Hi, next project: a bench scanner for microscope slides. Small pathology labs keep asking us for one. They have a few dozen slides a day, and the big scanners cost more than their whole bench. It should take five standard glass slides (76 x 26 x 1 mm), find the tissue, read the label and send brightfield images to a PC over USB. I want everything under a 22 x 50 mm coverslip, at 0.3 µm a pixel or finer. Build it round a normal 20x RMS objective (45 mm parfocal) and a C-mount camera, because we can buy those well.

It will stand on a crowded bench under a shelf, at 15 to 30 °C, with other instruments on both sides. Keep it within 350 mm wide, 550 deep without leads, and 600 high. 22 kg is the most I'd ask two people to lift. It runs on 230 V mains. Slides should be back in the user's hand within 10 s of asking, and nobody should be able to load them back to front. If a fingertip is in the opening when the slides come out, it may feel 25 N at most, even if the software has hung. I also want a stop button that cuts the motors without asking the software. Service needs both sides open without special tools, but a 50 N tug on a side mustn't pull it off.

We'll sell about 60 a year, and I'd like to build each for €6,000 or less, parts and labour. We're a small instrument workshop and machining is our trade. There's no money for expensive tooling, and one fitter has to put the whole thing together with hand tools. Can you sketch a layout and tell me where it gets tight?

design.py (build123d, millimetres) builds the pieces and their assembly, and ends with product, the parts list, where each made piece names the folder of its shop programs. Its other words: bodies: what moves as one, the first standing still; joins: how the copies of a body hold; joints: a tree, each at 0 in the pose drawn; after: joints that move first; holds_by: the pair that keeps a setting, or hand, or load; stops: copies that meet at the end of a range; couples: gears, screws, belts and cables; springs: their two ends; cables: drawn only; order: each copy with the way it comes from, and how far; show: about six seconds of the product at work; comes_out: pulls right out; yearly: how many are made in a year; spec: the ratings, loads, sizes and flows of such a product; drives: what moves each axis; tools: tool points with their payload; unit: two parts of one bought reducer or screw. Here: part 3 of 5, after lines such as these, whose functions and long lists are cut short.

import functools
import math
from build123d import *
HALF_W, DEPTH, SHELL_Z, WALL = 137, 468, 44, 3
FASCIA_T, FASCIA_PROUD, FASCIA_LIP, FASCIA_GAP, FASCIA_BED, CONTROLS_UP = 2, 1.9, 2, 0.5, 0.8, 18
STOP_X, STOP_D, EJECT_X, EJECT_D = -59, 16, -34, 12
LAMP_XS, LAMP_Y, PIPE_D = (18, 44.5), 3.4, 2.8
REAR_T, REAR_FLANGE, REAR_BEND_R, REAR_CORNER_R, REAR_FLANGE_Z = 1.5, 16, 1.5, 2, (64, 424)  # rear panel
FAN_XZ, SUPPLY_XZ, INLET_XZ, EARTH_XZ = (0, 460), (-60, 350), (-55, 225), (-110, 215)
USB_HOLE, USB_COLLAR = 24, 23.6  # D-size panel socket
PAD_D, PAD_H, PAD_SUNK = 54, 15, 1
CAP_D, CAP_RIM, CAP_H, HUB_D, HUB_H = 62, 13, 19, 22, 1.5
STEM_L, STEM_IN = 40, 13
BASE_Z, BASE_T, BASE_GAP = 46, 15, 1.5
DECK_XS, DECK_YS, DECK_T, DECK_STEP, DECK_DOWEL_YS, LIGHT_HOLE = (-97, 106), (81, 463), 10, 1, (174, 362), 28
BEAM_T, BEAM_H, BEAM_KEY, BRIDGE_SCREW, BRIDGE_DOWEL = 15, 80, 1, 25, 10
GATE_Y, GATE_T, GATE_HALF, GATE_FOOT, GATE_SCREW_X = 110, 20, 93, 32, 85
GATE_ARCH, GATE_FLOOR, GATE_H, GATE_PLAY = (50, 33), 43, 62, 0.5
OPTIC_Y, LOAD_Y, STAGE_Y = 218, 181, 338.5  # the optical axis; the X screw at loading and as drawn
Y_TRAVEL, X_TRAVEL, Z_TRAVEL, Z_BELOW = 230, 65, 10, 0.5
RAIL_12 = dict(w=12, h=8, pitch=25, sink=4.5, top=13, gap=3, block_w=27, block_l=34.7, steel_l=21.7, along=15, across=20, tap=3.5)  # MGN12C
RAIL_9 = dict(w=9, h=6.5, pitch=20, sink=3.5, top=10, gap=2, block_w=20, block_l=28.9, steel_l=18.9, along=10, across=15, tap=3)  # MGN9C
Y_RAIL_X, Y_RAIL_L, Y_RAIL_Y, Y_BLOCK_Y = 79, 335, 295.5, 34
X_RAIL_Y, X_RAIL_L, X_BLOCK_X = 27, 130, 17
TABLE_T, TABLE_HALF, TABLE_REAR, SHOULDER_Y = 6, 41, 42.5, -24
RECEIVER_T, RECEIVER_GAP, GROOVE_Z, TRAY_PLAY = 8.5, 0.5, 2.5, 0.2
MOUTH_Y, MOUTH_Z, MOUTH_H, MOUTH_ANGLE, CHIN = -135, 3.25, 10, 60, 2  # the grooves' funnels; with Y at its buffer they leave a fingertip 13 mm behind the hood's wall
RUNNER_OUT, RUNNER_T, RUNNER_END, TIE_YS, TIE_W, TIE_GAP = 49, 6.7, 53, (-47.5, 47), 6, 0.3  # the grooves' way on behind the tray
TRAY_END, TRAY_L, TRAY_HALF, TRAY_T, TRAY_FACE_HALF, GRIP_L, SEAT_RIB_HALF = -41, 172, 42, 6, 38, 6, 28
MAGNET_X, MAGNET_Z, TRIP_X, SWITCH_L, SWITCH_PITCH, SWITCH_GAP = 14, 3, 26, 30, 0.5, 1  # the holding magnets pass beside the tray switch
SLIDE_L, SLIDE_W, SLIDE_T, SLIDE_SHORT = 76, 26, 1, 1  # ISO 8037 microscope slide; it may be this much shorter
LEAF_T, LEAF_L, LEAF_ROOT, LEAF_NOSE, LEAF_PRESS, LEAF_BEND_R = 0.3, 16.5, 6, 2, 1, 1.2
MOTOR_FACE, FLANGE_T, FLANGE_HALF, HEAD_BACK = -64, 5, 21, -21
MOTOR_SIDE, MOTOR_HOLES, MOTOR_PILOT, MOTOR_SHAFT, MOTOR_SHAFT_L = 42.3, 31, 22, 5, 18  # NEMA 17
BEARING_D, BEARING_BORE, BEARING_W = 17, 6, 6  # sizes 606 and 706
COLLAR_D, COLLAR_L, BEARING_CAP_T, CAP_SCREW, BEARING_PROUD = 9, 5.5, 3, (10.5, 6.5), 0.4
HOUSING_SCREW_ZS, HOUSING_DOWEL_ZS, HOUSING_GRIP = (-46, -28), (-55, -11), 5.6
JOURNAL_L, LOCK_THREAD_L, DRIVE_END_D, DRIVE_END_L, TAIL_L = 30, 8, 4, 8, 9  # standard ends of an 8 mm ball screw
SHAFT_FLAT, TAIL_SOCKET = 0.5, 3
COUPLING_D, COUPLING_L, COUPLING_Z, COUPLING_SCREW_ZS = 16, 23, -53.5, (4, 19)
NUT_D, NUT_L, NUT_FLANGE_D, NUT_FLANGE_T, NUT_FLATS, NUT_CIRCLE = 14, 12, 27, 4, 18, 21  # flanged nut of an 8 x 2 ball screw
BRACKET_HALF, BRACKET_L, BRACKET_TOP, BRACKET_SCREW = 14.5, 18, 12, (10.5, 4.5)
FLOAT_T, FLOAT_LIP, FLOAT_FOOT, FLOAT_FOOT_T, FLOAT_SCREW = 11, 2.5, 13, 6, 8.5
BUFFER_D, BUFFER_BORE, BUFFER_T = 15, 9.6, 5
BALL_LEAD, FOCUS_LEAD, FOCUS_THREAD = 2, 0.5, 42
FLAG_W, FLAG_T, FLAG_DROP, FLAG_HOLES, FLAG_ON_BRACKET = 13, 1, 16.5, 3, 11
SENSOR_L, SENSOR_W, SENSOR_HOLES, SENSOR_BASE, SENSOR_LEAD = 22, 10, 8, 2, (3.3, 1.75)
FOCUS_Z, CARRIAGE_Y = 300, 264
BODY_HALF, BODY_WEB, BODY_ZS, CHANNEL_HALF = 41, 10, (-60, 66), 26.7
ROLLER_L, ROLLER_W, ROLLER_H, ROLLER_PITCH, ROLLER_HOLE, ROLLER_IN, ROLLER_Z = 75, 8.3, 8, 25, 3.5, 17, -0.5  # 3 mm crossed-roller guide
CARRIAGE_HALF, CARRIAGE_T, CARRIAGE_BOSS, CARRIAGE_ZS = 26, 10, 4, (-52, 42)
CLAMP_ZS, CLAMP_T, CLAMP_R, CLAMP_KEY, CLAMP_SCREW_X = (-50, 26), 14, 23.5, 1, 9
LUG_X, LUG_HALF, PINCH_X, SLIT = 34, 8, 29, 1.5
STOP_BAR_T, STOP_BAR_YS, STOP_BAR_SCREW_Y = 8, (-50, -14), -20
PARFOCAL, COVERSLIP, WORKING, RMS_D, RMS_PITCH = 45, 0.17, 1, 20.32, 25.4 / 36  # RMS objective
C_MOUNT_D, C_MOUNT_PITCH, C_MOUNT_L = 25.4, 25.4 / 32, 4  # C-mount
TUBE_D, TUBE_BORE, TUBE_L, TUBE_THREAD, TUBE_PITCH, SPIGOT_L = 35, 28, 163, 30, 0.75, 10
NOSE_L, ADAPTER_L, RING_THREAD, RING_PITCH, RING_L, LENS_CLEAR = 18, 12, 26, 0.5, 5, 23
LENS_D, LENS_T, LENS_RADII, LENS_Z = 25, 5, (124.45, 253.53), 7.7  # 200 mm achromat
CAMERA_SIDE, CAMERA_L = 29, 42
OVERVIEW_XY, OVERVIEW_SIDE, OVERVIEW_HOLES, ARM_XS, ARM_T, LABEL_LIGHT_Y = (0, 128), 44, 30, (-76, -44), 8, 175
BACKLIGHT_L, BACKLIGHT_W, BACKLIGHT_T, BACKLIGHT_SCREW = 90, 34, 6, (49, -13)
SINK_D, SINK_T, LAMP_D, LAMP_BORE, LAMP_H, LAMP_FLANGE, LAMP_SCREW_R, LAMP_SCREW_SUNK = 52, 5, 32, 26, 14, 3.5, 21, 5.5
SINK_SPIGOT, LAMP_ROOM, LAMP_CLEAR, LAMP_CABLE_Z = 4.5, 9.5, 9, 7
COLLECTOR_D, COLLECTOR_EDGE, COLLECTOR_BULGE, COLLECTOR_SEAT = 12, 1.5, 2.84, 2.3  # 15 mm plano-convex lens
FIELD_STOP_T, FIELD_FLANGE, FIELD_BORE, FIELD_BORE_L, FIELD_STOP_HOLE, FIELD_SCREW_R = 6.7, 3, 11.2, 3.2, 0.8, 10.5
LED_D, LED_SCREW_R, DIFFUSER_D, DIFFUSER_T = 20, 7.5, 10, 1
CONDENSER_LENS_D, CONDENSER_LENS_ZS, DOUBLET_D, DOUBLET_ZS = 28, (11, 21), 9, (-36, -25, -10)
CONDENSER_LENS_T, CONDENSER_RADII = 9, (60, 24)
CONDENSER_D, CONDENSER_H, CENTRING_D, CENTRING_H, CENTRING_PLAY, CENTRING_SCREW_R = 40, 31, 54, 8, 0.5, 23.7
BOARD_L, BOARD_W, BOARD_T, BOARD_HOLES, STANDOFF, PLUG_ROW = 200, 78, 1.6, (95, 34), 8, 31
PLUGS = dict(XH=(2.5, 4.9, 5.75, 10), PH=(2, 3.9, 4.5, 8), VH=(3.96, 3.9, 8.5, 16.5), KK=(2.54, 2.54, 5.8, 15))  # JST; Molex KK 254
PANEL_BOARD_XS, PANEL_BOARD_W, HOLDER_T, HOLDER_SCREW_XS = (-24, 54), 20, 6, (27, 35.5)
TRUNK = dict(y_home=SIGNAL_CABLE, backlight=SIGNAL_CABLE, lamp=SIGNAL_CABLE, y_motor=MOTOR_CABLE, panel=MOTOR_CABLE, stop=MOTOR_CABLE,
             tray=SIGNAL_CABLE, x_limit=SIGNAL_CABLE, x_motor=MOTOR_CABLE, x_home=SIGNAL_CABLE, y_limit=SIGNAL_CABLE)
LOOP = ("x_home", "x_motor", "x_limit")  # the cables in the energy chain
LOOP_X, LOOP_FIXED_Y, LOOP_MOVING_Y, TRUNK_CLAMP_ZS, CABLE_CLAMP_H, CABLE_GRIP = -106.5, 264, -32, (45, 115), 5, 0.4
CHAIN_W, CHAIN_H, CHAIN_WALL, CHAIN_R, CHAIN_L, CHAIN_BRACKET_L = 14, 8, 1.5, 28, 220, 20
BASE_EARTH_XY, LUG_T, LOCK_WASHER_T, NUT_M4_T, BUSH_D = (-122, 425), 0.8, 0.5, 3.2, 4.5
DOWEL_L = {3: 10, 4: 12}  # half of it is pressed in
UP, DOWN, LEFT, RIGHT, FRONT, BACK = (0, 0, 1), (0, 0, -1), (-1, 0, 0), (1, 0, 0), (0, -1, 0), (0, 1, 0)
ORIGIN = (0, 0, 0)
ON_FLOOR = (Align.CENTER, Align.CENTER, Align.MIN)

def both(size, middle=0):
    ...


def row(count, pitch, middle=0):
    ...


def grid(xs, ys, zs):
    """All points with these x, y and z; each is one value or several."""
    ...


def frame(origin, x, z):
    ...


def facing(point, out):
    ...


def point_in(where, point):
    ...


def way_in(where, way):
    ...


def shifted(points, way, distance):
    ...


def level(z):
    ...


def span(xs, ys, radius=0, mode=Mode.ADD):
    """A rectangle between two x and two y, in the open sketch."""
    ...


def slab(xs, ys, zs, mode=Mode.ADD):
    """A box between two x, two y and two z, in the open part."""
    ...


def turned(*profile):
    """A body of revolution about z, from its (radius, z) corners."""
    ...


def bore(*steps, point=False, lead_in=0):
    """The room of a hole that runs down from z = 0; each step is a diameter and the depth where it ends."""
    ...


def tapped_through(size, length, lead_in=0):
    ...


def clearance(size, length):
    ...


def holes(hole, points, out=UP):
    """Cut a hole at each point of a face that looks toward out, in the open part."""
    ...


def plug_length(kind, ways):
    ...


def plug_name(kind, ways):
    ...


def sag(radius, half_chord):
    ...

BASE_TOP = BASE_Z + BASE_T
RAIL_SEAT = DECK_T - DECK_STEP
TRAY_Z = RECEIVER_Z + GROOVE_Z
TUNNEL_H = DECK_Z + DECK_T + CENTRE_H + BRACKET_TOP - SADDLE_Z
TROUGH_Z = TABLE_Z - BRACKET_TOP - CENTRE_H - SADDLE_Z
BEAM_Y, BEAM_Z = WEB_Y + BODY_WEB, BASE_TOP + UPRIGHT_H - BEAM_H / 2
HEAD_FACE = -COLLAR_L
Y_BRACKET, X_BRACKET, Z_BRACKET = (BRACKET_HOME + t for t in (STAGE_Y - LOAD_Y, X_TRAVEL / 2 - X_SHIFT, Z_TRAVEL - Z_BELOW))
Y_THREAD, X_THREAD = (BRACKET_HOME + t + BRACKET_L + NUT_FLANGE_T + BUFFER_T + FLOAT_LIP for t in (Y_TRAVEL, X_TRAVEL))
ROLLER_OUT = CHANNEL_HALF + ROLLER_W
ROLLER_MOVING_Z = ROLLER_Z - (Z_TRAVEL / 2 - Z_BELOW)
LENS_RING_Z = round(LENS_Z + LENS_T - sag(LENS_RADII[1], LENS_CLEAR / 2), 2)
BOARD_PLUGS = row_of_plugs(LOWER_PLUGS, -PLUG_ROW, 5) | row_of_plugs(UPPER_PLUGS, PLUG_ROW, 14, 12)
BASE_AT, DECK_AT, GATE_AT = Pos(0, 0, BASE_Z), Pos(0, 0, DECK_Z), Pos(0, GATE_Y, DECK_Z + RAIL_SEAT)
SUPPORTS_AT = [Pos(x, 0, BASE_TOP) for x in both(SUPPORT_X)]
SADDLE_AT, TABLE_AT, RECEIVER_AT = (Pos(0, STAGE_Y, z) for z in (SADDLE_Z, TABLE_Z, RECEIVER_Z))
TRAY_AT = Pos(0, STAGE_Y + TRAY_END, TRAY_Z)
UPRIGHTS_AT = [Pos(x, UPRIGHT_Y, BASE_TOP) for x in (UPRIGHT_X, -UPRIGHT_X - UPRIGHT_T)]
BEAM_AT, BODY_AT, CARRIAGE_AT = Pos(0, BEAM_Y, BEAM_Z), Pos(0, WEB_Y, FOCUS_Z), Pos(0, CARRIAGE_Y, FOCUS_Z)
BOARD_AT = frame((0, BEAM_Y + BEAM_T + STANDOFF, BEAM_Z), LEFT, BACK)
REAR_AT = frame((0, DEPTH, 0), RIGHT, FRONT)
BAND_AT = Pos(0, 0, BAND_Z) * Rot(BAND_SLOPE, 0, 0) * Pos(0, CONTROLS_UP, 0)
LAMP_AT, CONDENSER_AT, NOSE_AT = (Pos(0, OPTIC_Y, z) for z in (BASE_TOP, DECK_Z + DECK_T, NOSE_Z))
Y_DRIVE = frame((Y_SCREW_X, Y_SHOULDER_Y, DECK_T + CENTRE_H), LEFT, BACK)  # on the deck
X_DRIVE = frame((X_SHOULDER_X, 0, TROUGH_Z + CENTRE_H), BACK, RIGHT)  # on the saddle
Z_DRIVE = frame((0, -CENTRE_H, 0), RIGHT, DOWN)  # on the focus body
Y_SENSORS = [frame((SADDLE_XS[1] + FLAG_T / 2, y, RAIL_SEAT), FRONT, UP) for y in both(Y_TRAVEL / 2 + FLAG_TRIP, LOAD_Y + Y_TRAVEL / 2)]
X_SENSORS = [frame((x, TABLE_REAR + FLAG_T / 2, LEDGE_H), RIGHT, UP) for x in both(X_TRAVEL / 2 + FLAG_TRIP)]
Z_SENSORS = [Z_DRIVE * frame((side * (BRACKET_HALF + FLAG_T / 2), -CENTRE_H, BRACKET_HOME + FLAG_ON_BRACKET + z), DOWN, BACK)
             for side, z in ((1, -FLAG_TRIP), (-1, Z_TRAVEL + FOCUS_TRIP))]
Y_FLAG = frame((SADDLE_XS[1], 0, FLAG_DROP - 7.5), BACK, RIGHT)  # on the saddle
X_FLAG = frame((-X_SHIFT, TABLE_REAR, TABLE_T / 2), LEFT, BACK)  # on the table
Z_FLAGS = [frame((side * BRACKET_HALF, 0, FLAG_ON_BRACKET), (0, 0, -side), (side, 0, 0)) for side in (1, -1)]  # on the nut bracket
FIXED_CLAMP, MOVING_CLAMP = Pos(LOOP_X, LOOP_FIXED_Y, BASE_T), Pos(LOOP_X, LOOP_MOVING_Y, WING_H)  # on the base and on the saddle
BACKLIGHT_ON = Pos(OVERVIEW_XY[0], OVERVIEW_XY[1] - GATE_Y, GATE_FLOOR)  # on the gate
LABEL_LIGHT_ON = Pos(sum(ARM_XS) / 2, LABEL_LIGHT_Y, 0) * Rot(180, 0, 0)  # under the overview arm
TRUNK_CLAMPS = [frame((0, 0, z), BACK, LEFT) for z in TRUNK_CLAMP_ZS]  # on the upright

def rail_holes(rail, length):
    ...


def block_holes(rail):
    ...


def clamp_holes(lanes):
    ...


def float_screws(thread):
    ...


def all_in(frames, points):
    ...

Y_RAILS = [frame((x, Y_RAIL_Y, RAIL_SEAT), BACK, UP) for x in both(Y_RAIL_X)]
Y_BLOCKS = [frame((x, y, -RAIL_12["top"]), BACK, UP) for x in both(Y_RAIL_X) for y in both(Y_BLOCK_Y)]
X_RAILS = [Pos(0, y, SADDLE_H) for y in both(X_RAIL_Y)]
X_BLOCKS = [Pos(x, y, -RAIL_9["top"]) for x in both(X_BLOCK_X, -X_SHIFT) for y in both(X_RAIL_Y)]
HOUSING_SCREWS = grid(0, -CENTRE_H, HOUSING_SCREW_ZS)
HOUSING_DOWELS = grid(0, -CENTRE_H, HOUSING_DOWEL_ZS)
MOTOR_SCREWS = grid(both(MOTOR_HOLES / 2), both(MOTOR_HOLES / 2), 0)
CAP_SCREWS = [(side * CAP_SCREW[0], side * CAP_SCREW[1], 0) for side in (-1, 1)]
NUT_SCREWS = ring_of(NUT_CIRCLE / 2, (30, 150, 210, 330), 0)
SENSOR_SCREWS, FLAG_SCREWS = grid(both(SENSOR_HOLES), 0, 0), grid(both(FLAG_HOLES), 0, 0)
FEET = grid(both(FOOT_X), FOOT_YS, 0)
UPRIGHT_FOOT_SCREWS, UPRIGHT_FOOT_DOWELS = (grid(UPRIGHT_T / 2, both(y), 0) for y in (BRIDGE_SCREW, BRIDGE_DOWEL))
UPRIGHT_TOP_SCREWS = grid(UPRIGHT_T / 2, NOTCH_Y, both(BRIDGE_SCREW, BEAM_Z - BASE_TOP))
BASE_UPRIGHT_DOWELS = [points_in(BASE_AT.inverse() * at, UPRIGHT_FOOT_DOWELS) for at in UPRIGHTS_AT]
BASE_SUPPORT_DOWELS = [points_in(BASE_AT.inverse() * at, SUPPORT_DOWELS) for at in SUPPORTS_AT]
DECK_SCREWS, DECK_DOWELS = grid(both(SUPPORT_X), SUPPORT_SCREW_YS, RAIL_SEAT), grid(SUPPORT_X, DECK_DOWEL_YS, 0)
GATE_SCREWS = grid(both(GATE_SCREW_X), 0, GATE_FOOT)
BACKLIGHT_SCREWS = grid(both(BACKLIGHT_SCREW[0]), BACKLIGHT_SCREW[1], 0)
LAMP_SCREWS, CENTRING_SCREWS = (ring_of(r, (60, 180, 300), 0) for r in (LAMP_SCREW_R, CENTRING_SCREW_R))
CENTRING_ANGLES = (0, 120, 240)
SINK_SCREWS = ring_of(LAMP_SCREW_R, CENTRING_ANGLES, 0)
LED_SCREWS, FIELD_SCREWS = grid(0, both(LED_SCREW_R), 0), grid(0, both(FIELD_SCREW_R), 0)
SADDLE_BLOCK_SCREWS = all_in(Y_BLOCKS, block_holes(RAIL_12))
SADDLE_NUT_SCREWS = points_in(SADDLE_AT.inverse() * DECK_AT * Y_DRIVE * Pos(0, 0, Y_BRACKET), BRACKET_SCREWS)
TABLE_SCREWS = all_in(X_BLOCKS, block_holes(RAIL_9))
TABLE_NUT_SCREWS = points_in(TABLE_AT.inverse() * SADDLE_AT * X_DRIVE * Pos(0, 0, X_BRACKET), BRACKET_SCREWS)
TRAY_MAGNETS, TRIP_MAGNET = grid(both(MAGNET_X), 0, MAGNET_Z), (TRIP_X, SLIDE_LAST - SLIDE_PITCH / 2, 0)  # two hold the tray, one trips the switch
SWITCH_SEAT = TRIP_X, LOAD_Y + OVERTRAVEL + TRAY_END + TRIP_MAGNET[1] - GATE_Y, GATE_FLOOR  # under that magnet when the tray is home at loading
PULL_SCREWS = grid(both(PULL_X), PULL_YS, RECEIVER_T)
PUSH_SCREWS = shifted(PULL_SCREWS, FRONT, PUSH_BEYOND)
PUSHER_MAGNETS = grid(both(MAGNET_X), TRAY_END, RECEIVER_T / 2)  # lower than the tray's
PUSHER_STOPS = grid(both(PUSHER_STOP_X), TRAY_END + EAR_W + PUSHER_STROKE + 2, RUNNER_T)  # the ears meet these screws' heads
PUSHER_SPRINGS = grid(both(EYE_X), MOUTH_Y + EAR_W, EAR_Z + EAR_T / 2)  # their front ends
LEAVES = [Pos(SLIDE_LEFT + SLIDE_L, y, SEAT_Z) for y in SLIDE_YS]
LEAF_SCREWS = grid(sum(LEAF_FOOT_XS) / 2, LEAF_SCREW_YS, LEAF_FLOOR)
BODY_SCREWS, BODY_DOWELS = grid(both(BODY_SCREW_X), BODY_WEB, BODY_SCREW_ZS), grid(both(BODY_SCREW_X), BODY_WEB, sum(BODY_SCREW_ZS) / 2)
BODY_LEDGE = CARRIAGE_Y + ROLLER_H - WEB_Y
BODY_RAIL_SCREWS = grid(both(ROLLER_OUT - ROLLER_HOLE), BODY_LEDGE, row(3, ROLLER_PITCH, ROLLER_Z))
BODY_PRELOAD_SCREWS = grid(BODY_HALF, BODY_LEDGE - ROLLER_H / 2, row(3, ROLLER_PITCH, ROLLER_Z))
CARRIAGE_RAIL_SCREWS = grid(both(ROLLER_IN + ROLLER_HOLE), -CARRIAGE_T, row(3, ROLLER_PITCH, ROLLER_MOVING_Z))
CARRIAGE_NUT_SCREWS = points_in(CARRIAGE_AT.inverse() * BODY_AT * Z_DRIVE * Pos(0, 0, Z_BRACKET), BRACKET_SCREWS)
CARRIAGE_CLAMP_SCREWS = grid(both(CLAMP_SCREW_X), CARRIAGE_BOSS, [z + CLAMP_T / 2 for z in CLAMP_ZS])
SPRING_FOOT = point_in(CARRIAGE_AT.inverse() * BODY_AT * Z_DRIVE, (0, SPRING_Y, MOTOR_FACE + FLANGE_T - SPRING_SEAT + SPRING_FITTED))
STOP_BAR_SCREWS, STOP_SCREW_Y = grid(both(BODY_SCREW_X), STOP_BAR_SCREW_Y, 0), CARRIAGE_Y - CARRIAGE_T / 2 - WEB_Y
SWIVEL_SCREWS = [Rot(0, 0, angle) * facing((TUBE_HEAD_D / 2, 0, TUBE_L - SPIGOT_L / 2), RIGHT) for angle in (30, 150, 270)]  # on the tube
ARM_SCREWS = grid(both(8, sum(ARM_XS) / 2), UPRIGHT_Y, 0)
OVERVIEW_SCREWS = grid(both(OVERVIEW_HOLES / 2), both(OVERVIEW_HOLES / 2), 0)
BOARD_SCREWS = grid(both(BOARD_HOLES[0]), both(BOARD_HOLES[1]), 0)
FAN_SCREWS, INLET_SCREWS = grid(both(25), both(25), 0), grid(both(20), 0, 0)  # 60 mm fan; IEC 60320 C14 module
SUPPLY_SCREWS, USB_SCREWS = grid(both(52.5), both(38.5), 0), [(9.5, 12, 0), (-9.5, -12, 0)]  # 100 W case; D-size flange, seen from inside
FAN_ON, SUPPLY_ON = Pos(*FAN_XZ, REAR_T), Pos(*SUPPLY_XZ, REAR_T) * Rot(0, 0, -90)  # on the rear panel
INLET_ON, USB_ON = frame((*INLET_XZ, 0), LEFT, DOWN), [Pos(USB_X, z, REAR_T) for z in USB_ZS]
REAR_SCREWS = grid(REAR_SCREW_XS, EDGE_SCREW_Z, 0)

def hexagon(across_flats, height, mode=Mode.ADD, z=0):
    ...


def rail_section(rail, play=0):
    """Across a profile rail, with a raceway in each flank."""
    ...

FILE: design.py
def make_rail_block(rail):
    with BuildPart() as block:
        slab(both(rail["steel_l"] / 2), both(rail["block_w"] / 2), (rail["gap"], rail["top"]))
        slab(both(rail["block_l"] / 2), both(rail["block_w"] / 2 - 0.3), (rail["gap"], rail["top"] - 0.4))  # end caps and wipers
        extrude(rail_section(rail, 0.03), amount=rail["block_l"], both=True, mode=Mode.SUBTRACT)
        holes(bore((3, rail["tap"])), block_holes(rail))
    return block.part


def make_roller_rail(fixed):
    """One rail of a crossed-roller pair: its back on x = 0, its seat on y = 0. The fixed one is drawn with the roller cage."""
    middle, reach = (CHANNEL_HALF - ROLLER_IN + ROLLER_W) / 2, 2.1
    with BuildPart() as rail:
        with BuildSketch():
            span((0, ROLLER_W), (0, ROLLER_H))
            with Locations((middle, ROLLER_H / 2)):
                RegularPolygon(reach + 0.03, 4, mode=Mode.SUBTRACT)
        extrude(amount=ROLLER_L / 2, both=True)
        places = grid(ROLLER_HOLE, ROLLER_H, row(3, ROLLER_PITCH))
        if fixed:
            with BuildSketch():
                with Locations((middle - 0.02, ROLLER_H / 2)):
                    RegularPolygon(reach + 0.02, 4)
            extrude(amount=ROLLER_L / 2 - Z_TRAVEL, both=True)
            holes(bore((6, 3.1), (3.3, ROLLER_H)), places, BACK)
        else:
            holes(tapped_through(4, ROLLER_H), places, BACK)
    return rail.part


def screw_journal():
    """Corners of a screw's driven end, from its tip to the shoulder."""
    tip, r = -JOURNAL_L - DRIVE_END_L, BEARING_BORE / 2
    return [(0, tip), (DRIVE_END_D / 2 - 0.3, tip), (DRIVE_END_D / 2, tip + 0.3), (DRIVE_END_D / 2, -JOURNAL_L),
            (r - 0.4, -JOURNAL_L), (r, 0.4 - JOURNAL_L), (r, 0), (4, 0)]


def screw_ends(length):
    """A flat for the coupling's set screw, and a hexagon socket that holds the screw while its nuts are jammed, in the open part."""
    slab(both(DRIVE_END_D), (DRIVE_END_D / 2 - SHAFT_FLAT, DRIVE_END_D), (-JOURNAL_L - DRIVE_END_L, -JOURNAL_L - 1), Mode.SUBTRACT)
    hexagon(TAIL_SOCKET, TAIL_SOCKET, Mode.SUBTRACT, length - TAIL_SOCKET)


def make_ball_screw(thread):
    r, groove = BEARING_BORE / 2, thread + BEARING_W
    with BuildPart() as screw:
        add(turned(*screw_journal(), (4, thread), (r, thread), (r, groove), (2.85, groove), (2.85, groove + 0.8), (r, groove + 0.8),
                   (r, thread + TAIL_L - 0.4), (r - 0.4, thread + TAIL_L), (0, thread + TAIL_L)))
        screw_ends(thread + TAIL_L)
    return screw.part


def make_focus_screw():
    with BuildPart() as screw:
        add(turned(*screw_journal(), (4, 2), (3, 2), (3, FOCUS_THREAD - 0.4), (2.6, FOCUS_THREAD), (0, FOCUS_THREAD)))
        screw_ends(FOCUS_THREAD)
    return screw.part


def make_screw_nut(d):
    """The flange stands on z = 0 and the body hangs below it."""
    with BuildPart() as nut:
        with BuildSketch():
            Circle(NUT_FLANGE_D / 2)
            Rectangle(NUT_FLANGE_D, NUT_FLATS, mode=Mode.INTERSECT)
        extrude(amount=NUT_FLANGE_T)
        with Locations((0, 0, -NUT_L)):
            Cylinder(NUT_D / 2, NUT_L, align=ON_FLOOR)
        Hole(d / 2 + 0.05)
        holes(clearance(3, NUT_FLANGE_T), NUT_SCREWS, DOWN)
    return nut.part


def make_coupling():
    """Beam coupling. Each shaft ends in its hub, short of the slits, and has a flat under its set screw."""
    with BuildPart() as coupling:
        Cylinder(COUPLING_D / 2, COUPLING_L, align=ON_FLOOR)
        chamfer(coupling.edges().filter_by(GeomType.CIRCLE), 0.5)
        holes(bore((MOTOR_SHAFT + 0.02, COUPLING_L - DRIVE_END_L), (DRIVE_END_D + 0.02, COUPLING_L)), [ORIGIN], DOWN)
        for k, z in enumerate(row(4, 2, COUPLING_L / 2)):
            slab((5 * (-1) ** k, -COUPLING_D * (-1) ** k), both(COUPLING_D), both(0.25, z), Mode.SUBTRACT)
        holes(tapped_through(3, COUPLING_D / 2), grid(0, COUPLING_D / 2, COUPLING_SCREW_ZS), BACK)
    return coupling.part


ROTOR_D, END_CAP = 22, 8


def make_stator(length):
    with BuildPart() as stator:
        for zs, corner in (((-END_CAP, 0), 4.5), ((END_CAP - length, -END_CAP), 6), ((-length, END_CAP - length), 4.5)):
            with BuildSketch(level(zs[0])) as section:
                Rectangle(MOTOR_SIDE, MOTOR_SIDE)
                chamfer(section.vertices(), corner)
            extrude(amount=zs[1] - zs[0])
        Cylinder(MOTOR_PILOT / 2, 2, align=ON_FLOOR)
        holes(bore((MOTOR_SHAFT + 0.05, END_CAP + 2), (ROTOR_D + 0.4, length - END_CAP + 2), (MOTOR_SHAFT + 0.05, length + 2)), [(0, 0, 2)])
        holes(bore((3, 4.5)), MOTOR_SCREWS)
    return stator.part


def make_rotor(length):
    with BuildPart() as rotor:
        with Locations((0, 0, 1 - length)):
            Cylinder(MOTOR_SHAFT / 2, length - 1 + MOTOR_SHAFT_L, align=ON_FLOOR)
        with Locations((0, 0, -length / 2)):
            Cylinder(ROTOR_D / 2, length - 2 * END_CAP - 0.2)
        slab(both(MOTOR_SHAFT), (MOTOR_SHAFT / 2 - SHAFT_FLAT, MOTOR_SHAFT), (MOTOR_SHAFT_L - 12, MOTOR_SHAFT_L), Mode.SUBTRACT)
    return rotor.part


def make_slot_sensor():
    """A flag passes through it along x."""
    with BuildPart() as sensor:
        Box(SENSOR_L, SENSOR_W, SENSOR_BASE, align=ON_FLOOR)
        Box(6, SENSOR_W, 9, align=ON_FLOOR)
        slab(both(SENSOR_L), both(2), (4.5, 9), Mode.SUBTRACT)
        slab((-SENSOR_L / 2, 0), (2.2, SENSOR_W / 2), (0, 3.5))  # cable outlet
        holes(clearance(2, SENSOR_BASE), SENSOR_SCREWS, DOWN)
    return sensor.part


def make_slide():
    """At its shortest."""
    with BuildPart() as slide:
        slab((-SLIDE_L, -SLIDE_SHORT), both(SLIDE_W / 2), (0, SLIDE_T))
    return slide.part

def make_objective():
    """Its shoulder lies on z = 0."""
    tip = COVERSLIP + WORKING - PARFOCAL
    with BuildPart() as objective:
        add(turned((2, tip), (3, tip), (9, tip + 5), (11.5, tip + 10), (11.5, -14), (13.5, -13), (13.5, 0), (RMS_D / 2, 0), (RMS_D / 2, 4.5),
                   (DOUBLET_D / 2, 4.5), (DOUBLET_D / 2, tip + 5), (2, tip + 3)))
    return objective.part


def lens(d, thickness, lower, upper):
    """A lens on z = 0 with these radii; 0 is flat."""
    low, high = (sag(r, d / 2) if r else 0 for r in (lower, upper))
    with BuildPart() as glass:
        with BuildSketch(Plane.XZ):
            with BuildLine():
                RadiusArc((0, 0), (d / 2, low), -lower) if lower else Line((0, 0), (d / 2, 0))
                Line((d / 2, low), (d / 2, thickness - high))
                RadiusArc((d / 2, thickness - high), (0, thickness), -upper)
                Line((0, thickness), (0, 0))
            make_face()
        revolve(axis=Axis.Z)
    return glass.part


def make_objective_lens():
    return lens(DOUBLET_D, 5, 14, 12)


def make_condenser_lens():
    """An asphere, drawn with its radii at the axis"""
    return lens(CONDENSER_LENS_D, CONDENSER_LENS_T, *CONDENSER_RADII)


def make_overview_lens():
    """Its flange lies on z = 0 and it looks along z."""
    with BuildPart() as barrel:
        add(turned((5, -6), (6, -6), (6, 0), (14, 0), (14, 26), (10, 26), (10, 23), (5, 12)))
    return barrel.part


def make_cable_bush():
    with BuildPart() as bush:
        add(turned((1.4, -3.5), (BUSH_D / 2, -3.5), (BUSH_D / 2, 0), (2.8, 0), (2.8, 1), (1.4, 1)))
    return bush.part


def make_lock_washer():
    with BuildPart() as washer:
        with BuildSketch():
            Circle(4)
            Circle(2.15, mode=Mode.SUBTRACT)
            with PolarLocations(4, 11):
                Rectangle(1.6, 0.5, mode=Mode.SUBTRACT)
        extrude(amount=LOCK_WASHER_T)
    return washer.part


def make_tube_lens():
    return lens(LENS_D, LENS_T, *LENS_RADII)


def make_collector():
    return lens(COLLECTOR_D, COLLECTOR_EDGE + COLLECTOR_BULGE, 0, ((COLLECTOR_D / 2) ** 2 + COLLECTOR_BULGE**2) / (2 * COLLECTOR_BULGE))


CAMERA_PLUGS = dict(usb=(5, CAMERA_SIDE / 2 + 14, 32), trigger=(-8, CAMERA_SIDE / 2 + 14, 32))


def make_camera():
    """Its C-mount flange lies on z = 0."""
    with BuildPart() as camera:
        Cylinder(CAMERA_SIDE / 2 - 0.3, 12, align=ON_FLOOR)
        with BuildSketch(level(12)):
            RectangleRounded(CAMERA_SIDE, CAMERA_SIDE, 2)
        extrude(amount=CAMERA_L - 12)
        holes(bore((C_MOUNT_D, 6), (18, 17.5)), [ORIGIN], DOWN)
        for (x, y, z), half in zip(CAMERA_PLUGS.values(), (7, 4)):
            slab(both(half, x), (0, y), both(4, z))
    return camera.part


OVERVIEW_H, OVERVIEW_PLUG = 24, (OVERVIEW_SIDE / 2 + 14, 0, 12)


def make_overview_camera():
    """Its back lies on z = 0 and it looks along z."""
    with BuildPart() as camera:
        with BuildSketch():
            RectangleRounded(OVERVIEW_SIDE, OVERVIEW_SIDE, 4)
        extrude(amount=OVERVIEW_H)
        holes(bore((12, 8)), [(0, 0, OVERVIEW_H)])
        slab((0, OVERVIEW_PLUG[0]), both(7), both(4, OVERVIEW_PLUG[2]))
        holes(bore((3, 6)), OVERVIEW_SCREWS, DOWN)
    return camera.part


def make_backlight():
    with BuildPart() as light:
        Box(BACKLIGHT_L, BACKLIGHT_W, BACKLIGHT_T, align=ON_FLOOR)
        with BuildSketch():
            with Locations((0, BACKLIGHT_SCREW[1])):
                SlotCenterToCenter(2 * BACKLIGHT_SCREW[0], 8)
        extrude(amount=2)
        holes(clearance(3, 2), BACKLIGHT_SCREWS, DOWN)
    return light.part


def make_led_star():
    with BuildPart() as star:
        Cylinder(LED_D / 2, 1.6, align=ON_FLOOR)
        Box(5, 5, 2.3, align=ON_FLOOR)
        holes(clearance(2, 1.6), LED_SCREWS, DOWN)
    return star.part


def make_condenser():
    """Its spacer and retaining ring are drawn as part of the cell"""
    r, seat, clear = CONDENSER_D / 2, CONDENSER_LENS_D / 2, CONDENSER_LENS_D / 2 - 1
    low, high = (sag(radius, clear) for radius in CONDENSER_RADII)
    with BuildPart() as condenser:
        add(turned((clear, 0), (r, 0), (r, CONDENSER_H - 5), (r - 3, CONDENSER_H), (clear, CONDENSER_H)))
        for z in CONDENSER_LENS_ZS:
            with Locations((0, 0, z + low)):
                Cylinder(seat, CONDENSER_LENS_T - low - high, align=ON_FLOOR, mode=Mode.SUBTRACT)
    return condenser.part


def make_plug(kind, ways):
    """A keyed header with its plug in it."""
    length, (width, height) = plug_length(kind, ways), PLUGS[kind][2:]
    with BuildPart() as plug:
        Box(length, width, 0.7 * height, align=ON_FLOOR)
        Box(length - 1.6, width - 1.7, height, align=ON_FLOOR)
        slab(both(1), (-width / 2, -width / 2 + 0.8), (3, height), Mode.SUBTRACT)
    return plug.part


def make_chain_bracket():
    """An end of the energy chain, which leaves along -y. The loop clamp holds the cables on its tail."""
    screws = clamp_holes(len(LOOP))
    with BuildPart() as bracket:
        slab(both(CHAIN_W / 2), (-CHAIN_BRACKET_L, -6), (0, CHAIN_H))
        slab(both(CHAIN_W / 2 - CHAIN_WALL), (-CHAIN_BRACKET_L, 0), (0, CHAIN_H), Mode.SUBTRACT)
        with BuildSketch():
            span(both(CHAIN_W / 2), (-CHAIN_BRACKET_L, 0))
            RectangleRounded(2 * screws[1][0] + 5, 8, 2)
        extrude(amount=CHAIN_WALL)
        holes(clearance(2, CHAIN_WALL), screws, DOWN)
    return bracket.part


SUPPLY_TERMINALS = {name: (62.5, y, 18) for name, y in zip(("L", "N", "PE", "0V spare", "0V", "24V", "24V spare"), row(7, 9.5, -12.25))}


def make_power_supply():
    with BuildPart() as supply:
        slab((-64.5, 47.5), both(48.5), (0, 30))
        slab(both(64.5), both(48.5), (0, 5))
        slab((47.5, 62.5), both(34, -12.25), (5, 27))  # terminal block under its cover
        for x, y, z in SUPPLY_TERMINALS.values():
            slab((x - 1.5, x), both(3.5, y), both(3, z), Mode.SUBTRACT)
        for y in row(10, 8):
            slab((-54, 38), both(1.5, y), (29, 30), Mode.SUBTRACT)
        holes(bore((3, 3.5)), SUPPLY_SCREWS, DOWN)
    return supply.part


INLET_TABS = {name: (x, y, -32) for name, (x, y) in dict(L=(7, -15.5), N=(-7, -15.5), PE=(0, -11.5), L_in=(4, 10.5), N_in=(-4, 10.5), L_out=(4, 17.5), N_out=(-4, 17.5)).items()}


def make_inlet():
    """IEC 60320 C14 inlet with fuse drawer and two-pole rocker."""
    with BuildPart() as inlet:
        with BuildSketch():
            Polygon((-15.5, -25.7), (15.5, -25.7), (25, -4), (25, 4), (15.5, 25.7), (-15.5, 25.7), (-25, 4), (-25, -4), align=None)
        extrude(amount=3)
        with BuildSketch():
            RectangleRounded(27.1, 47.1, 2.3)
        extrude(amount=-24)
        with BuildSketch(level(3)):
            with Locations((0, -13.5)):
                Polygon((-12.3, -8.3), (12.3, -8.3), (12.3, 3.3), (7.3, 8.3), (-7.3, 8.3), (-12.3, 3.3), align=None)
        extrude(amount=-16.5, mode=Mode.SUBTRACT)
        for name, (x, y, z) in INLET_TABS.items():
            slab(both(0.4, x), both(2.4, y), (z, -24))
            if name in ("L", "N", "PE"):
                slab(both(1, x), both(2, y), (-14, 1.5))
        slab(both(11.5), both(3.5, 0.3), (3, 3.8))
        with Locations(Pos(0, 14, 3) * Rot(0, 9, 0)):
            Box(18.5, 12.5, 5)
        holes(clearance(3, 3), INLET_SCREWS, DOWN)
    return inlet.part


def make_fan():
    with BuildPart() as fan:
        with BuildSketch():
            RectangleRounded(60, 60, 4)
            Circle(28.5, mode=Mode.SUBTRACT)
        extrude(amount=15)
        Cylinder(12.5, 14, align=ON_FLOOR)
        with PolarLocations(20, 4, start_angle=45):
            Box(19, 2.5, 2, align=ON_FLOOR)
        for angle in range(0, 360, 40):
            with Locations(Rot(0, 0, angle) * Pos(19, 0, 8.5) * Rot(45, 0, 0)):
                Box(16, 12, 0.8)
        holes(bore((4.3, 15)), FAN_SCREWS, DOWN)
    return fan.part


USB_PLUG = (0, 0, 42)


def make_usb_socket():
    """A feed-through behind the panel, with the inner cable's plug in it."""
    with BuildPart() as socket:
        with BuildSketch():
            RectangleRounded(26, 31, 3.5)
        extrude(amount=4)
        Cylinder(10.5, 24, align=ON_FLOOR)
        with Locations((0, 0, -REAR_T / 2)):
            Cylinder(USB_COLLAR / 2, REAR_T)
        Box(15, 8, USB_PLUG[2], align=ON_FLOOR)
        slab(both(4.3), both(5.3), (-REAR_T, 9), Mode.SUBTRACT)
        holes(clearance(3, 4), USB_SCREWS, DOWN)
    return socket.part


RING_BARREL = (18, 0, 2)


def make_ring_terminal():
    with BuildPart() as terminal:
        Cylinder(4, LUG_T, align=ON_FLOOR)
        slab((0, 9), both(1.8), (0, LUG_T))
        with Locations(facing(RING_BARREL, LEFT)):
            Cylinder(1.95, 10, align=ON_FLOOR)
        holes(bore((4.3, LUG_T)), [ORIGIN], DOWN)
    return terminal.part


BUTTON_DEPTH = {STOP_D: 33, EJECT_D: 23}


def make_button(d, poles):
    """Flush stainless push button; its bezel lies on z = 0."""
    depth = BUTTON_DEPTH[d]
    with BuildPart() as button:
        add(turned((0, 6 - depth), (d / 2 - 1, 6 - depth), (d / 2 - 1, -14), (d / 2, -14), (d / 2, 0), (d / 2 + 1, 0), (d / 2 + 1, 0.8), (d / 2, d / 8),
                   (d / 2 - 1.6, d / 8), (d / 2 - 1.6, 0.5), (d / 2 - 1.9, 0.5), (d / 2 - 1.9, d / 8), (0, d / 8)))
        for x, y, z in grid(both(1.25), row(poles, 5), 0):
            slab(both(0.25, x), both(1.4, y), (-depth, 6 - depth))
    return button.part


def make_light_pipe():
    length = FASCIA_T + WALL + HOLDER_T - 1.5
    with BuildPart() as pipe:
        add(turned((0, -length), (PIPE_D / 2, -length), (PIPE_D / 2, 0), (1.8, 0), (1.4, 0.5), (0, 0.7)))
    return pipe.part


# ======== The build: where each copy stands, what it moves with, and how it goes in

PLACES, BODIES, JOINS = {}, {}, []


def put(piece, places, way=None, travel=30, body="frame"):
    """Enter copies of a piece and give their steps. Without a way, each comes in along its own z axis."""
    steps = {}
    for where in places if isinstance(places, list) else [places]:
        PLACES.setdefault(piece, []).append(where)
        copy = f"{piece}-{len(PLACES[piece])}"
        BODIES.setdefault(body, []).append(copy)
        steps.setdefault(way or way_in(where, UP), []).append(copy)
    return [{"put": names, "from": list(direction), "travel": travel} for direction, names in steps.items()]


def copies(steps):
    return [name for step in steps for name in step["put"]]


def together(*steps):
    """The parts of one bought unit go in at once."""
    return [steps[0][0] | {"put": [name for step in steps for name in copies(step)]}]


def join(steps, others, how):
    """Join each copy of these steps to one other copy, or each to its own."""
    names, others = copies(steps), [others] if isinstance(others, str) else others
    JOINS.extend([name, others[k * len(others) // len(names)], how] for k, name in enumerate(names))
    return steps


def fasten(piece, where, points, out=UP, lift=0, body="frame", travel=None):
    """Screws, nuts or pins at these points of a piece, lift above its face."""
    travel = travel or float(piece.split("x")[-1]) + max(0, -lift) + 2
    return put(piece, [where * facing(p, out) for p in shifted(points, out, lift)], travel=travel, body=body)


ORDER = []


def group(name, steps, way, travel):
    """Build these steps aside, and give the step that puts the whole in."""
    ORDER.append({"group": name, "steps": steps})
    return [{"put": [f"@{name}"], "from": list(way), "travel": travel}]


def bearing(size, where, way, travel, fixed, turning):
    return together(put(f"Bearing {size} outer", where, way, travel, fixed), put(f"Bearing {size} inner", where, way, travel, turning))


def sensors(where, frames, body):
    steps = put("Slot sensor", [where * f for f in frames], travel=15, body=body)
    return steps + fasten("Pan screw M2x6", where, all_in(frames, SENSOR_SCREWS), way_in(frames[0], UP), SENSOR_BASE, body)


def flag(where, body):
    return put("Flag", where, travel=5, body=body) + fasten("Pan screw M2x4", where, FLAG_SCREWS, UP, FLAG_T, body)


def dowels(d, where, pair, out, carrier, body="frame", slotted=False):
    """Two pins, pressed to the floors of blind holes: a round one that locates, and one that only clocks: a diamond pin in a hole, or a round one in a slot."""
    (first, second), size = shifted(pair, out, -DOWEL_L[d] / 2), f"{d}x{DOWEL_L[d]}"
    pins = put(f"Dowel {size}", where * facing(first, out), travel=8, body=body)
    return join(pins + put(f"{'Dowel' if slotted else 'Diamond pin'} {size}", where * frame(second, Vector(second) - Vector(first), out), travel=8, body=body), carrier, "press")


def chain_end(where, body):
    clamp = where * Pos(0, 0, CHAIN_WALL)
    steps = put("Chain bracket", where, travel=10, body=body) + put("Loop clamp", clamp, travel=8, body=body)
    return steps + fasten("Pan screw M2x10", clamp, clamp_holes(len(LOOP)), UP, CABLE_CLAMP_H, body)


def drive(axis, carrier, mounting, thickness, bracket_z, thread, motor, fixed, moving):
    """One screw drive, built aside and then dowelled and screwed to its carrier."""
    at, turning = carrier[1] * mounting, f"{axis} screw"
    ahead, back, up = way_in(at, UP), way_in(at, DOWN), way_in(at, BACK)
    along = lambda z: at * Pos(0, 0, z)
    kind, nut_at = "ball" if thread else "lead", along(bracket_z + BRACKET_L)
    spindle = put(f"{axis} {kind} screw", at, body=turning)
    spindle += put(f"{axis} {kind} nut", nut_at, ahead, (thread or FOCUS_THREAD) + TAIL_L - bracket_z, moving)
    spindle += put("Nut bracket", along(bracket_z), back, bracket_z + 60, moving)
    spindle += fasten("Cap screw M3x10", nut_at, NUT_SCREWS, UP, NUT_FLANGE_T, moving)
    spindle += put("Collar", along(-COLLAR_L), back, 45, turning)
    spindle = group(f"{axis} spindle", spindle, ahead, 45)

    steps = put("Drive housing", at, body=fixed)
    for k in (2, 1):
        steps += bearing(706, along(HEAD_FACE - k * BEARING_W), ahead, 20, fixed, turning)
    cap = put("Bearing cap", along(HEAD_FACE), travel=10, body=fixed)
    steps += cap + fasten("Button screw M3x8", along(HEAD_FACE), CAP_SCREWS, UP, BEARING_CAP_T, fixed)
    steps += join(put("Buffer", along(HEAD_FACE + BEARING_CAP_T), travel=10, body=fixed), copies(cap), "glue") + spindle
    collar_z = HEAD_FACE - 2 * BEARING_W - COLLAR_L
    steps += put("Collar", along(collar_z), back, 55, turning) + put("Lock nut M6", along(collar_z - 3), back, 50, turning)
    steps += put("Lock nut M6", along(collar_z - 6), back, 50, turning)  # jammed against the first
    steps += put("Coupling", along(COUPLING_Z), back, 40, turning)
    steps += together(put(f"{motor} stator", along(MOTOR_FACE), back, 30, fixed), put(f"{motor} rotor", along(MOTOR_FACE), back, 30, turning))
    steps += fasten("Cap screw M3x8", along(MOTOR_FACE + FLANGE_T), MOTOR_SCREWS, body=fixed)
    for z, shaft in zip(COUPLING_SCREW_ZS, (MOTOR_SHAFT, DRIVE_END_D)):
        steps += fasten("Set screw M3x6", along(COUPLING_Z), [(0, shaft / 2 - SHAFT_FLAT, z)], BACK, 6, turning)
    if thread:
        floating = put("Floating housing", along(thread - FLOAT_LIP), travel=35, body=fixed)
        steps += join(put("Buffer", along(thread - FLOAT_LIP - BUFFER_T), travel=25, body=fixed), copies(floating), "glue") + floating
        steps += bearing(606, along(thread), ahead, 15, fixed, turning) + put("Circlip", along(thread + BEARING_W), travel=10, body=turning)
    else:
        steps += [step for side in Z_FLAGS for step in flag(along(bracket_z) * side, moving)]

    steps = dowels(3, at, HOUSING_DOWELS, BACK, carrier[0], fixed) + group(f"{axis} drive", steps, up, 70)
    steps += fasten("Cap screw M4x12", at, HOUSING_SCREWS, FRONT, HOUSING_GRIP, fixed, 14 + thickness - HOUSING_GRIP)
    return steps + (fasten("Cap screw M3x12", at, float_screws(thread), BACK, FLOAT_FOOT_T, fixed) if thread else [])


def guides(axis, rail, length, rails, blocks, fixed, moving):
    """Two rails against their shoulders; the blocks are run on from the end."""
    steps = put(f"{axis} rail", rails, travel=15, body=fixed)
    steps += fasten("Cap screw M3x8", Pos(), all_in(rails, grid(rail_holes(rail, length), 0, rail["h"])), UP, -rail["sink"], fixed)
    way = way_in(rails[0], RIGHT)
    beyond = lambda block: length / 2 + rail["block_l"] / 2 + 1 - point_in(rails[0].inverse() * block, ORIGIN)[0]
    return steps + [step for block in sorted(blocks, key=beyond, reverse=True) for step in put(f"{axis} block", block, way, beyond(block), moving)]


BASE_EARTH = Pos(*BASE_EARTH_XY, BASE_TOP + LOCK_WASHER_T) * Rot(0, 0, 90)  # the washer under it bites through the anodising


def build_base():
    steps = put("Base plate", BASE_AT)
    steps += [step for pair in BASE_UPRIGHT_DOWELS for step in dowels(4, BASE_AT, pair, UP, "Base plate-1")]
    steps += [step for pair in BASE_SUPPORT_DOWELS for step in dowels(4, BASE_AT, pair, UP, "Base plate-1", slotted=True)] + chain_end(BASE_AT * FIXED_CLAMP, "frame")
    steps += put("Lock washer M4", BASE_EARTH * Pos(0, 0, -LOCK_WASHER_T), travel=5) + put("Ring terminal", BASE_EARTH, travel=5)
    steps += put("Lock washer M4", BASE_EARTH * Pos(0, 0, LUG_T), travel=5) + fasten("Cap screw M4x8", BASE_EARTH, [ORIGIN], UP, LUG_T + LOCK_WASHER_T)
    for k, foot in enumerate(FEET):
        cap_z = PAD_H - PAD_SUNK
        cap, stem_top = put("Foot cap", Pos(*foot) * Pos(0, 0, cap_z)), cap_z + CAP_H - STEM_IN + STEM_L
        parts = cap + join(put("Foot pad", Pos(*foot), DOWN, 5), copies(cap), "glue") + put("Foot stem", Pos(*foot) * Pos(0, 0, stem_top), travel=20)
        steps += group(f"foot {k + 1}", parts + [step for z in (cap_z + CAP_H, BASE_Z - 5) for step in put("Lock nut M10", Pos(*foot) * Pos(0, 0, z))], DOWN, 20)
    return steps


def build_lamp():
    """One unit, screwed on from below; it slides out under the deck."""
    star, housing = LAMP_AT * Pos(0, 0, SINK_T + SINK_SPIGOT), LAMP_AT * Pos(0, 0, SINK_T)
    top = housing * Pos(0, 0, LAMP_H)
    steps = put("Lamp sink", LAMP_AT) + put("LED", star) + fasten("Pan screw M2x6", star, LED_SCREWS, UP, 1.6)
    bushed = put("Lamp housing", housing) + join(put("Cable bush", housing * facing((LAMP_D / 2, 0, LAMP_CABLE_Z), RIGHT), travel=5), "Lamp housing-1", "press")  # its barb is not drawn
    bushed += join(put("Diffuser", housing * Pos(0, 0, LAMP_ROOM), DOWN, 15), "Lamp housing-1", "glue")
    steps += group("lamp housing", bushed, UP, 10) + fasten("Cap screw M3x8", housing, LAMP_SCREWS, UP, LAMP_FLANGE)
    steps += put("Collector lens", top * Pos(0, 0, -COLLECTOR_SEAT)) + put("Field stop", top, travel=5) + fasten("Pan screw M2x6", top, FIELD_SCREWS, UP, FIELD_FLANGE)
    return group("lamp", steps, UP, 10) + fasten("Cap screw M3x14", LAMP_AT, SINK_SCREWS, DOWN, BASE_T - LAMP_SCREW_SUNK, travel=22)


TRAY_SWITCH_AT = Pos(TRIP_X, GATE_Y + SWITCH_SEAT[1], TRAY_Z - SWITCH_GAP - SWITCH_L)


def build_deck():
    deck = put("Deck", DECK_AT) + drive("Y", ("Deck-1", DECK_AT), Y_DRIVE, DECK_T, Y_BRACKET, Y_THREAD, "Y motor", "frame", "saddle")
    steps = put("Stage support", SUPPORTS_AT[0])
    steps += group("right support", put("Stage support", SUPPORTS_AT[1]) + dowels(4, DECK_AT, DECK_DOWELS, UP, "Stage support-2"), UP, 30)
    steps += group("deck", deck, UP, 30) + fasten("Cap screw M5x40", DECK_AT, DECK_SCREWS, UP, -5.5)
    steps += guides("Y", RAIL_12, Y_RAIL_L, [DECK_AT * r for r in Y_RAILS], [SADDLE_AT * b for b in Y_BLOCKS], "frame", "saddle")
    steps += sensors(DECK_AT, Y_SENSORS, "frame")
    condenser = put("Centring ring", CONDENSER_AT) + together(put("Condenser", CONDENSER_AT), put("Condenser lens", [CONDENSER_AT * Pos(0, 0, z) for z in CONDENSER_LENS_ZS]))
    for angle in CENTRING_ANGLES:
        condenser += fasten("Set screw M3x6", CONDENSER_AT * Rot(0, 0, angle), [(CONDENSER_D / 2 + 6, 0, CENTRING_H / 2)], RIGHT)
    steps += group("condenser", condenser, UP, 10) + fasten("Button screw M3x16", CONDENSER_AT, CENTRING_SCREWS, UP, CENTRING_H)
    gate = put("Gate", GATE_AT) + put("Tray switch", TRAY_SWITCH_AT, travel=10) + fasten("Lock nut M4", GATE_AT, [SWITCH_SEAT], travel=SWITCH_L)
    gate += put("Backlight", GATE_AT * BACKLIGHT_ON) + fasten("Button screw M3x8", GATE_AT * BACKLIGHT_ON, BACKLIGHT_SCREWS, UP, 2)
    return steps + group("gate", gate, UP, 50) + fasten("Cap screw M5x40", GATE_AT, GATE_SCREWS, travel=GATE_H + RAIL_SEAT + 2)


def build_stage():
    saddle = put("Saddle", SADDLE_AT, body="saddle")
    saddle += drive("X", ("Saddle-1", SADDLE_AT), X_DRIVE, TROUGH_Z, X_BRACKET, X_THREAD, "X motor", "saddle", "table")
    saddle += flag(SADDLE_AT * Y_FLAG, "saddle") + sensors(SADDLE_AT, X_SENSORS, "saddle") + chain_end(SADDLE_AT * MOVING_CLAMP, "saddle")
    steps = group("saddle", saddle, UP, 40) + fasten("Cap screw M3x25", SADDLE_AT, SADDLE_BLOCK_SCREWS, UP, TUNNEL_H, "saddle", 42)
    steps += fasten("Cap screw M3x12", SADDLE_AT, SADDLE_NUT_SCREWS, UP, 6, "saddle", 22)
    steps += guides("X", RAIL_9, X_RAIL_L, [SADDLE_AT * r for r in X_RAILS], [TABLE_AT * b for b in X_BLOCKS], "saddle", "table")
    steps += group("table", put("Table", TABLE_AT, body="table") + flag(TABLE_AT * X_FLAG, "table"), UP, 30)
    steps += fasten("Button screw M3x6", TABLE_AT, TABLE_SCREWS, UP, TABLE_T - 2.5, "table", 10)
    steps += fasten("Button screw M3x10", TABLE_AT, TABLE_NUT_SCREWS, UP, TABLE_T - 2.5, "table", 14)
    pusher = put("Pusher", RECEIVER_AT, body="pusher") + join(fasten("Magnet", RECEIVER_AT, PUSHER_MAGNETS, FRONT, -2, "pusher", 5), "Pusher-1", "glue")
    receiver = put("Receiver", RECEIVER_AT, body="table") + group("pusher", pusher, BACK, RUNNER_END - TRAY_END + 5)
    receiver += fasten("Pusher stop screw M2x4", RECEIVER_AT, PUSHER_STOPS, body="table")
    receiver += put("Pusher spring", [RECEIVER_AT * facing(p, BACK) for p in PUSHER_SPRINGS], UP, 10, "table")
    receiver += fasten("Set screw M3x8", RECEIVER_AT, PUSH_SCREWS, UP, 8 - RECEIVER_T - RECEIVER_GAP, "table")
    return steps + group("receiver", receiver, UP, 20) + fasten("Cap screw M3x10", RECEIVER_AT, PULL_SCREWS, UP, -3.5, "table")


def build_bridge():
    right = put("Upright", UPRIGHTS_AT[0])
    for clamp in (UPRIGHTS_AT[0] * on for on in TRUNK_CLAMPS):
        right += put("Trunk clamp", clamp, travel=8) + fasten("Pan screw M2x8", clamp, clamp_holes(len(TRUNK)), UP, CABLE_CLAMP_H)
    steps = group("right upright", right, UP, 10) + put("Upright", UPRIGHTS_AT[1], UP, 10)
    steps += fasten("Cap screw M6x20", Pos(), all_in(UPRIGHTS_AT, UPRIGHT_FOOT_SCREWS), DOWN, BASE_T - 6.5, travel=28)
    steps += group("beam", put("Beam", BEAM_AT) + dowels(4, BODY_AT, BODY_DOWELS, FRONT, "Beam-1"), FRONT, 40)
    return steps + fasten("Cap screw M6x30", Pos(), all_in(UPRIGHTS_AT, UPRIGHT_TOP_SCREWS), FRONT, BEAM_T - BEAM_KEY)

def build_focus():
    clamps = [Pos(0, OPTIC_Y, FOCUS_Z + z) for z in CLAMP_ZS]
    carriage = put("Focus carriage", CARRIAGE_AT, body="focus") + put("Tube clamp", clamps, FRONT, 10, "focus")
    carriage += fasten("Cap screw M4x16", CARRIAGE_AT, CARRIAGE_CLAMP_SCREWS, BACK, -5, "focus")
    carriage += put("Focus spring", CARRIAGE_AT * Pos(*SPRING_FOOT), body="focus")
    unit = put("Focus body", BODY_AT) + sensors(BODY_AT, Z_SENSORS, "frame")
    unit += drive("Z", ("Focus body-1", BODY_AT), Z_DRIVE, BODY_WEB, Z_BRACKET, None, "Z motor", "frame", "focus")
    for side in (-1, 1):
        fixed = BODY_AT * frame((side * ROLLER_OUT, BODY_LEDGE, ROLLER_Z), (-side, 0, 0), (0, 0, side))
        moving = CARRIAGE_AT * frame((side * ROLLER_IN, 0, ROLLER_MOVING_Z), (side, 0, 0), (0, 0, side))
        unit += together(put("Fixed roller rail", fixed, FRONT, 20), put("Moving roller rail", moving, FRONT, 20, "focus"))
    unit += fasten("Cap screw M3x10", BODY_AT, BODY_RAIL_SCREWS, FRONT, ROLLER_H - 3.1, travel=15) + fasten("Set screw M3x6", BODY_AT, BODY_PRELOAD_SCREWS, RIGHT)
    unit += group("focus carriage", carriage, FRONT, 30) + fasten("Cap screw M4x12", CARRIAGE_AT, CARRIAGE_RAIL_SCREWS, FRONT, -4.4, "focus")
    unit += fasten("Cap screw M3x12", CARRIAGE_AT, CARRIAGE_NUT_SCREWS, FRONT, 6, "focus", 22)
    bar = BODY_AT * Pos(0, 0, BODY_ZS[0])
    unit += put("Stop bar", bar, DOWN, 10) + fasten("Cap screw M4x16", bar, STOP_BAR_SCREWS, DOWN, STOP_BAR_T)
    unit += fasten("Nut M4", bar, [(0, STOP_SCREW_Y, 0)], DOWN, STOP_BAR_T, travel=5)
    unit += fasten("Stop screw M4x20", CARRIAGE_AT, [(0, -CARRIAGE_T / 2, CARRIAGE_ZS[0])], DOWN, Z_BELOW + 20)
    steps = group("focus unit", unit, FRONT, 30) + fasten("Cap screw M5x25", BODY_AT, BODY_SCREWS, BACK, BEAM_T)

    top = NOSE_AT * Pos(0, 0, NOSE_L + TUBE_L)
    tube = put("Nose", NOSE_AT, body="focus") + put("Tube lens", NOSE_AT * Pos(0, 0, LENS_Z), body="focus")
    tube += put("Lens ring", NOSE_AT * Pos(0, 0, LENS_RING_Z), body="focus") + put("Tube", NOSE_AT * Pos(0, 0, NOSE_L), body="focus")
    tube += put("Camera adapter", top, body="focus") + put("Set screw M3x6", [NOSE_AT * Pos(0, 0, NOSE_L) * on for on in SWIVEL_SCREWS], travel=8, body="focus")
    steps += group("tube", tube, UP, 130)
    JOINS.extend([["Tube-1", "Tube clamp-1", "clamp"], ["Tube-1", "Tube clamp-2", "clamp"]])
    steps += fasten("Cap screw M4x16", Pos(), all_in(clamps, [(PINCH_X, -LUG_HALF, CLAMP_T / 2)]), FRONT, body="focus")
    steps += put("Camera", top * Pos(0, 0, ADAPTER_L), travel=10, body="focus")
    return steps + together(put("Objective", NOSE_AT, DOWN, 8, "focus"), put("Objective lens", [NOSE_AT * Pos(0, 0, z) for z in DOUBLET_ZS], body="focus"))


ARM_AT = Pos(0, 0, BEAM_Z + BEAM_H / 2)
OVERVIEW_AT = ARM_AT * Pos(*OVERVIEW_XY) * Rot(180, 0, 0)
CAMERA_AT = NOSE_AT * Pos(0, 0, NOSE_L + TUBE_L + ADAPTER_L)
PANEL_BOARD_AT = BAND_AT * Pos(0, 0, -WALL - HOLDER_T - BOARD_T)
EARTH_SECOND = 2 * LOCK_WASHER_T + LUG_T + NUT_M4_T  # the inlet's earth lies alone under the first nut
EARTH_RINGS = [REAR_AT * Pos(*EARTH_XZ, REAR_T + z) * Rot(0, 0, angle) for z, angle in ((LOCK_WASHER_T, 0), (EARTH_SECOND, 90), (EARTH_SECOND + LUG_T, 270))]
PLUG_OF = {}


def plugs(board, where, layout):
    steps = []
    for name, (kind, ways, x, y) in layout.items():
        steps += join(put(plug_name(kind, ways), where * Pos(x, y, 0), travel=5), board, "solder")
        PLUG_OF[board, name] = where * Pos(x, y, PLUGS[kind][3])
    return steps


def build_electrics():
    light = ARM_AT * LABEL_LIGHT_ON  # so far aside that its glare on the slide misses the lens
    arm = put("Overview arm", ARM_AT) + put("LED", light, travel=5) + fasten("Pan screw M2x6", light, LED_SCREWS, UP, 1.6)
    arm += together(put("Overview camera", OVERVIEW_AT, DOWN, 10), put("Overview lens", OVERVIEW_AT * Pos(0, 0, OVERVIEW_H)))
    arm += fasten("Cap screw M3x12", OVERVIEW_AT, OVERVIEW_SCREWS, DOWN, ARM_T)
    steps = group("overview", arm, UP, 20) + fasten("Cap screw M4x16", ARM_AT, ARM_SCREWS, UP, ARM_T)
    steps += fasten("Standoff", BOARD_AT, BOARD_SCREWS, UP, -STANDOFF, travel=10)
    steps += group("control board", put("Control board", BOARD_AT) + plugs("Control board-1", BOARD_AT * Pos(0, 0, BOARD_T), BOARD_PLUGS), BACK, 20)
    steps += fasten("Button screw M3x6", BOARD_AT, BOARD_SCREWS, UP, BOARD_T)

    supply, fan, inlet, stud = REAR_AT * SUPPLY_ON, REAR_AT * FAN_ON, REAR_AT * INLET_ON, REAR_AT * Pos(*EARTH_XZ, REAR_T)
    rear = put("Rear panel", REAR_AT) + put("Power supply", supply) + fasten("Washer M3", supply, SUPPLY_SCREWS, DOWN, REAR_T, travel=5)
    rear += fasten("Button screw M3x5", supply, SUPPLY_SCREWS, DOWN, REAR_T + 0.5)
    rear += put("Fan", fan) + fasten("Button screw M4x20", fan, FAN_SCREWS, DOWN, REAR_T) + fasten("Nut M4", fan, FAN_SCREWS, UP, 15, travel=6)
    rear += put("Mains inlet", inlet, travel=40) + fasten("Button screw M3x8", inlet, INLET_SCREWS, UP, 3) + fasten("Nut M3", inlet, INLET_SCREWS, DOWN, REAR_T, travel=6)
    rear += put("USB socket", [REAR_AT * on for on in USB_ON]) + fasten("Button screw M3x8", REAR_AT, all_in(USB_ON, USB_SCREWS), DOWN, REAR_T)
    rear += fasten("Nut M3", REAR_AT, all_in(USB_ON, USB_SCREWS), UP, 4, travel=6)
    # The stud is self-clinching: its knurled head is pressed into the sheet and is not drawn
    rear += join(put("Earth stud", stud * Pos(0, 0, -REAR_T), BACK, 18), "Rear panel-1", "press") + put("Lock washer M4", stud, travel=16)
    for rings in (EARTH_RINGS[:1], EARTH_RINGS[1:]):
        rear += [step for ring in rings for step in put("Ring terminal", ring, travel=16)]
        rear += put("Lock washer M4", rings[-1] * Pos(0, 0, LUG_T), travel=16) + put("Nut M4", rings[-1] * Pos(0, 0, LUG_T + LOCK_WASHER_T), travel=16)
    return steps + group("rear panel", rear, BACK, 50) + fasten("Button screw M4x10", REAR_AT, REAR_SCREWS, DOWN)


def build_tray():
    tray = put("Tray", TRAY_AT, body="tray")
    magnets = fasten("Magnet", TRAY_AT, TRAY_MAGNETS, BACK, -2, "tray", 5) + fasten("Magnet", TRAY_AT, [TRIP_MAGNET], DOWN, -2, "tray", 5)
    tray += join(magnets, "Tray-1", "glue") + put("Slide spring", [TRAY_AT * leaf for leaf in LEAVES], travel=8, body="tray")
    tray += fasten("Pan screw M2x3", TRAY_AT, all_in(LEAVES, LEAF_SCREWS), UP, LEAF_T, "tray")
    slides = join(put("Slide", [TRAY_AT * leaf for leaf in LEAVES], body="tray"), "Tray-1", "rests")  # their springs press them too
    tray.append(slides[0] | {"path": [[0.5, 0, 0], [0, 0, 5]]})
    return group("tray", tray, FRONT, TRAY_END - MOUTH_Y + 5)
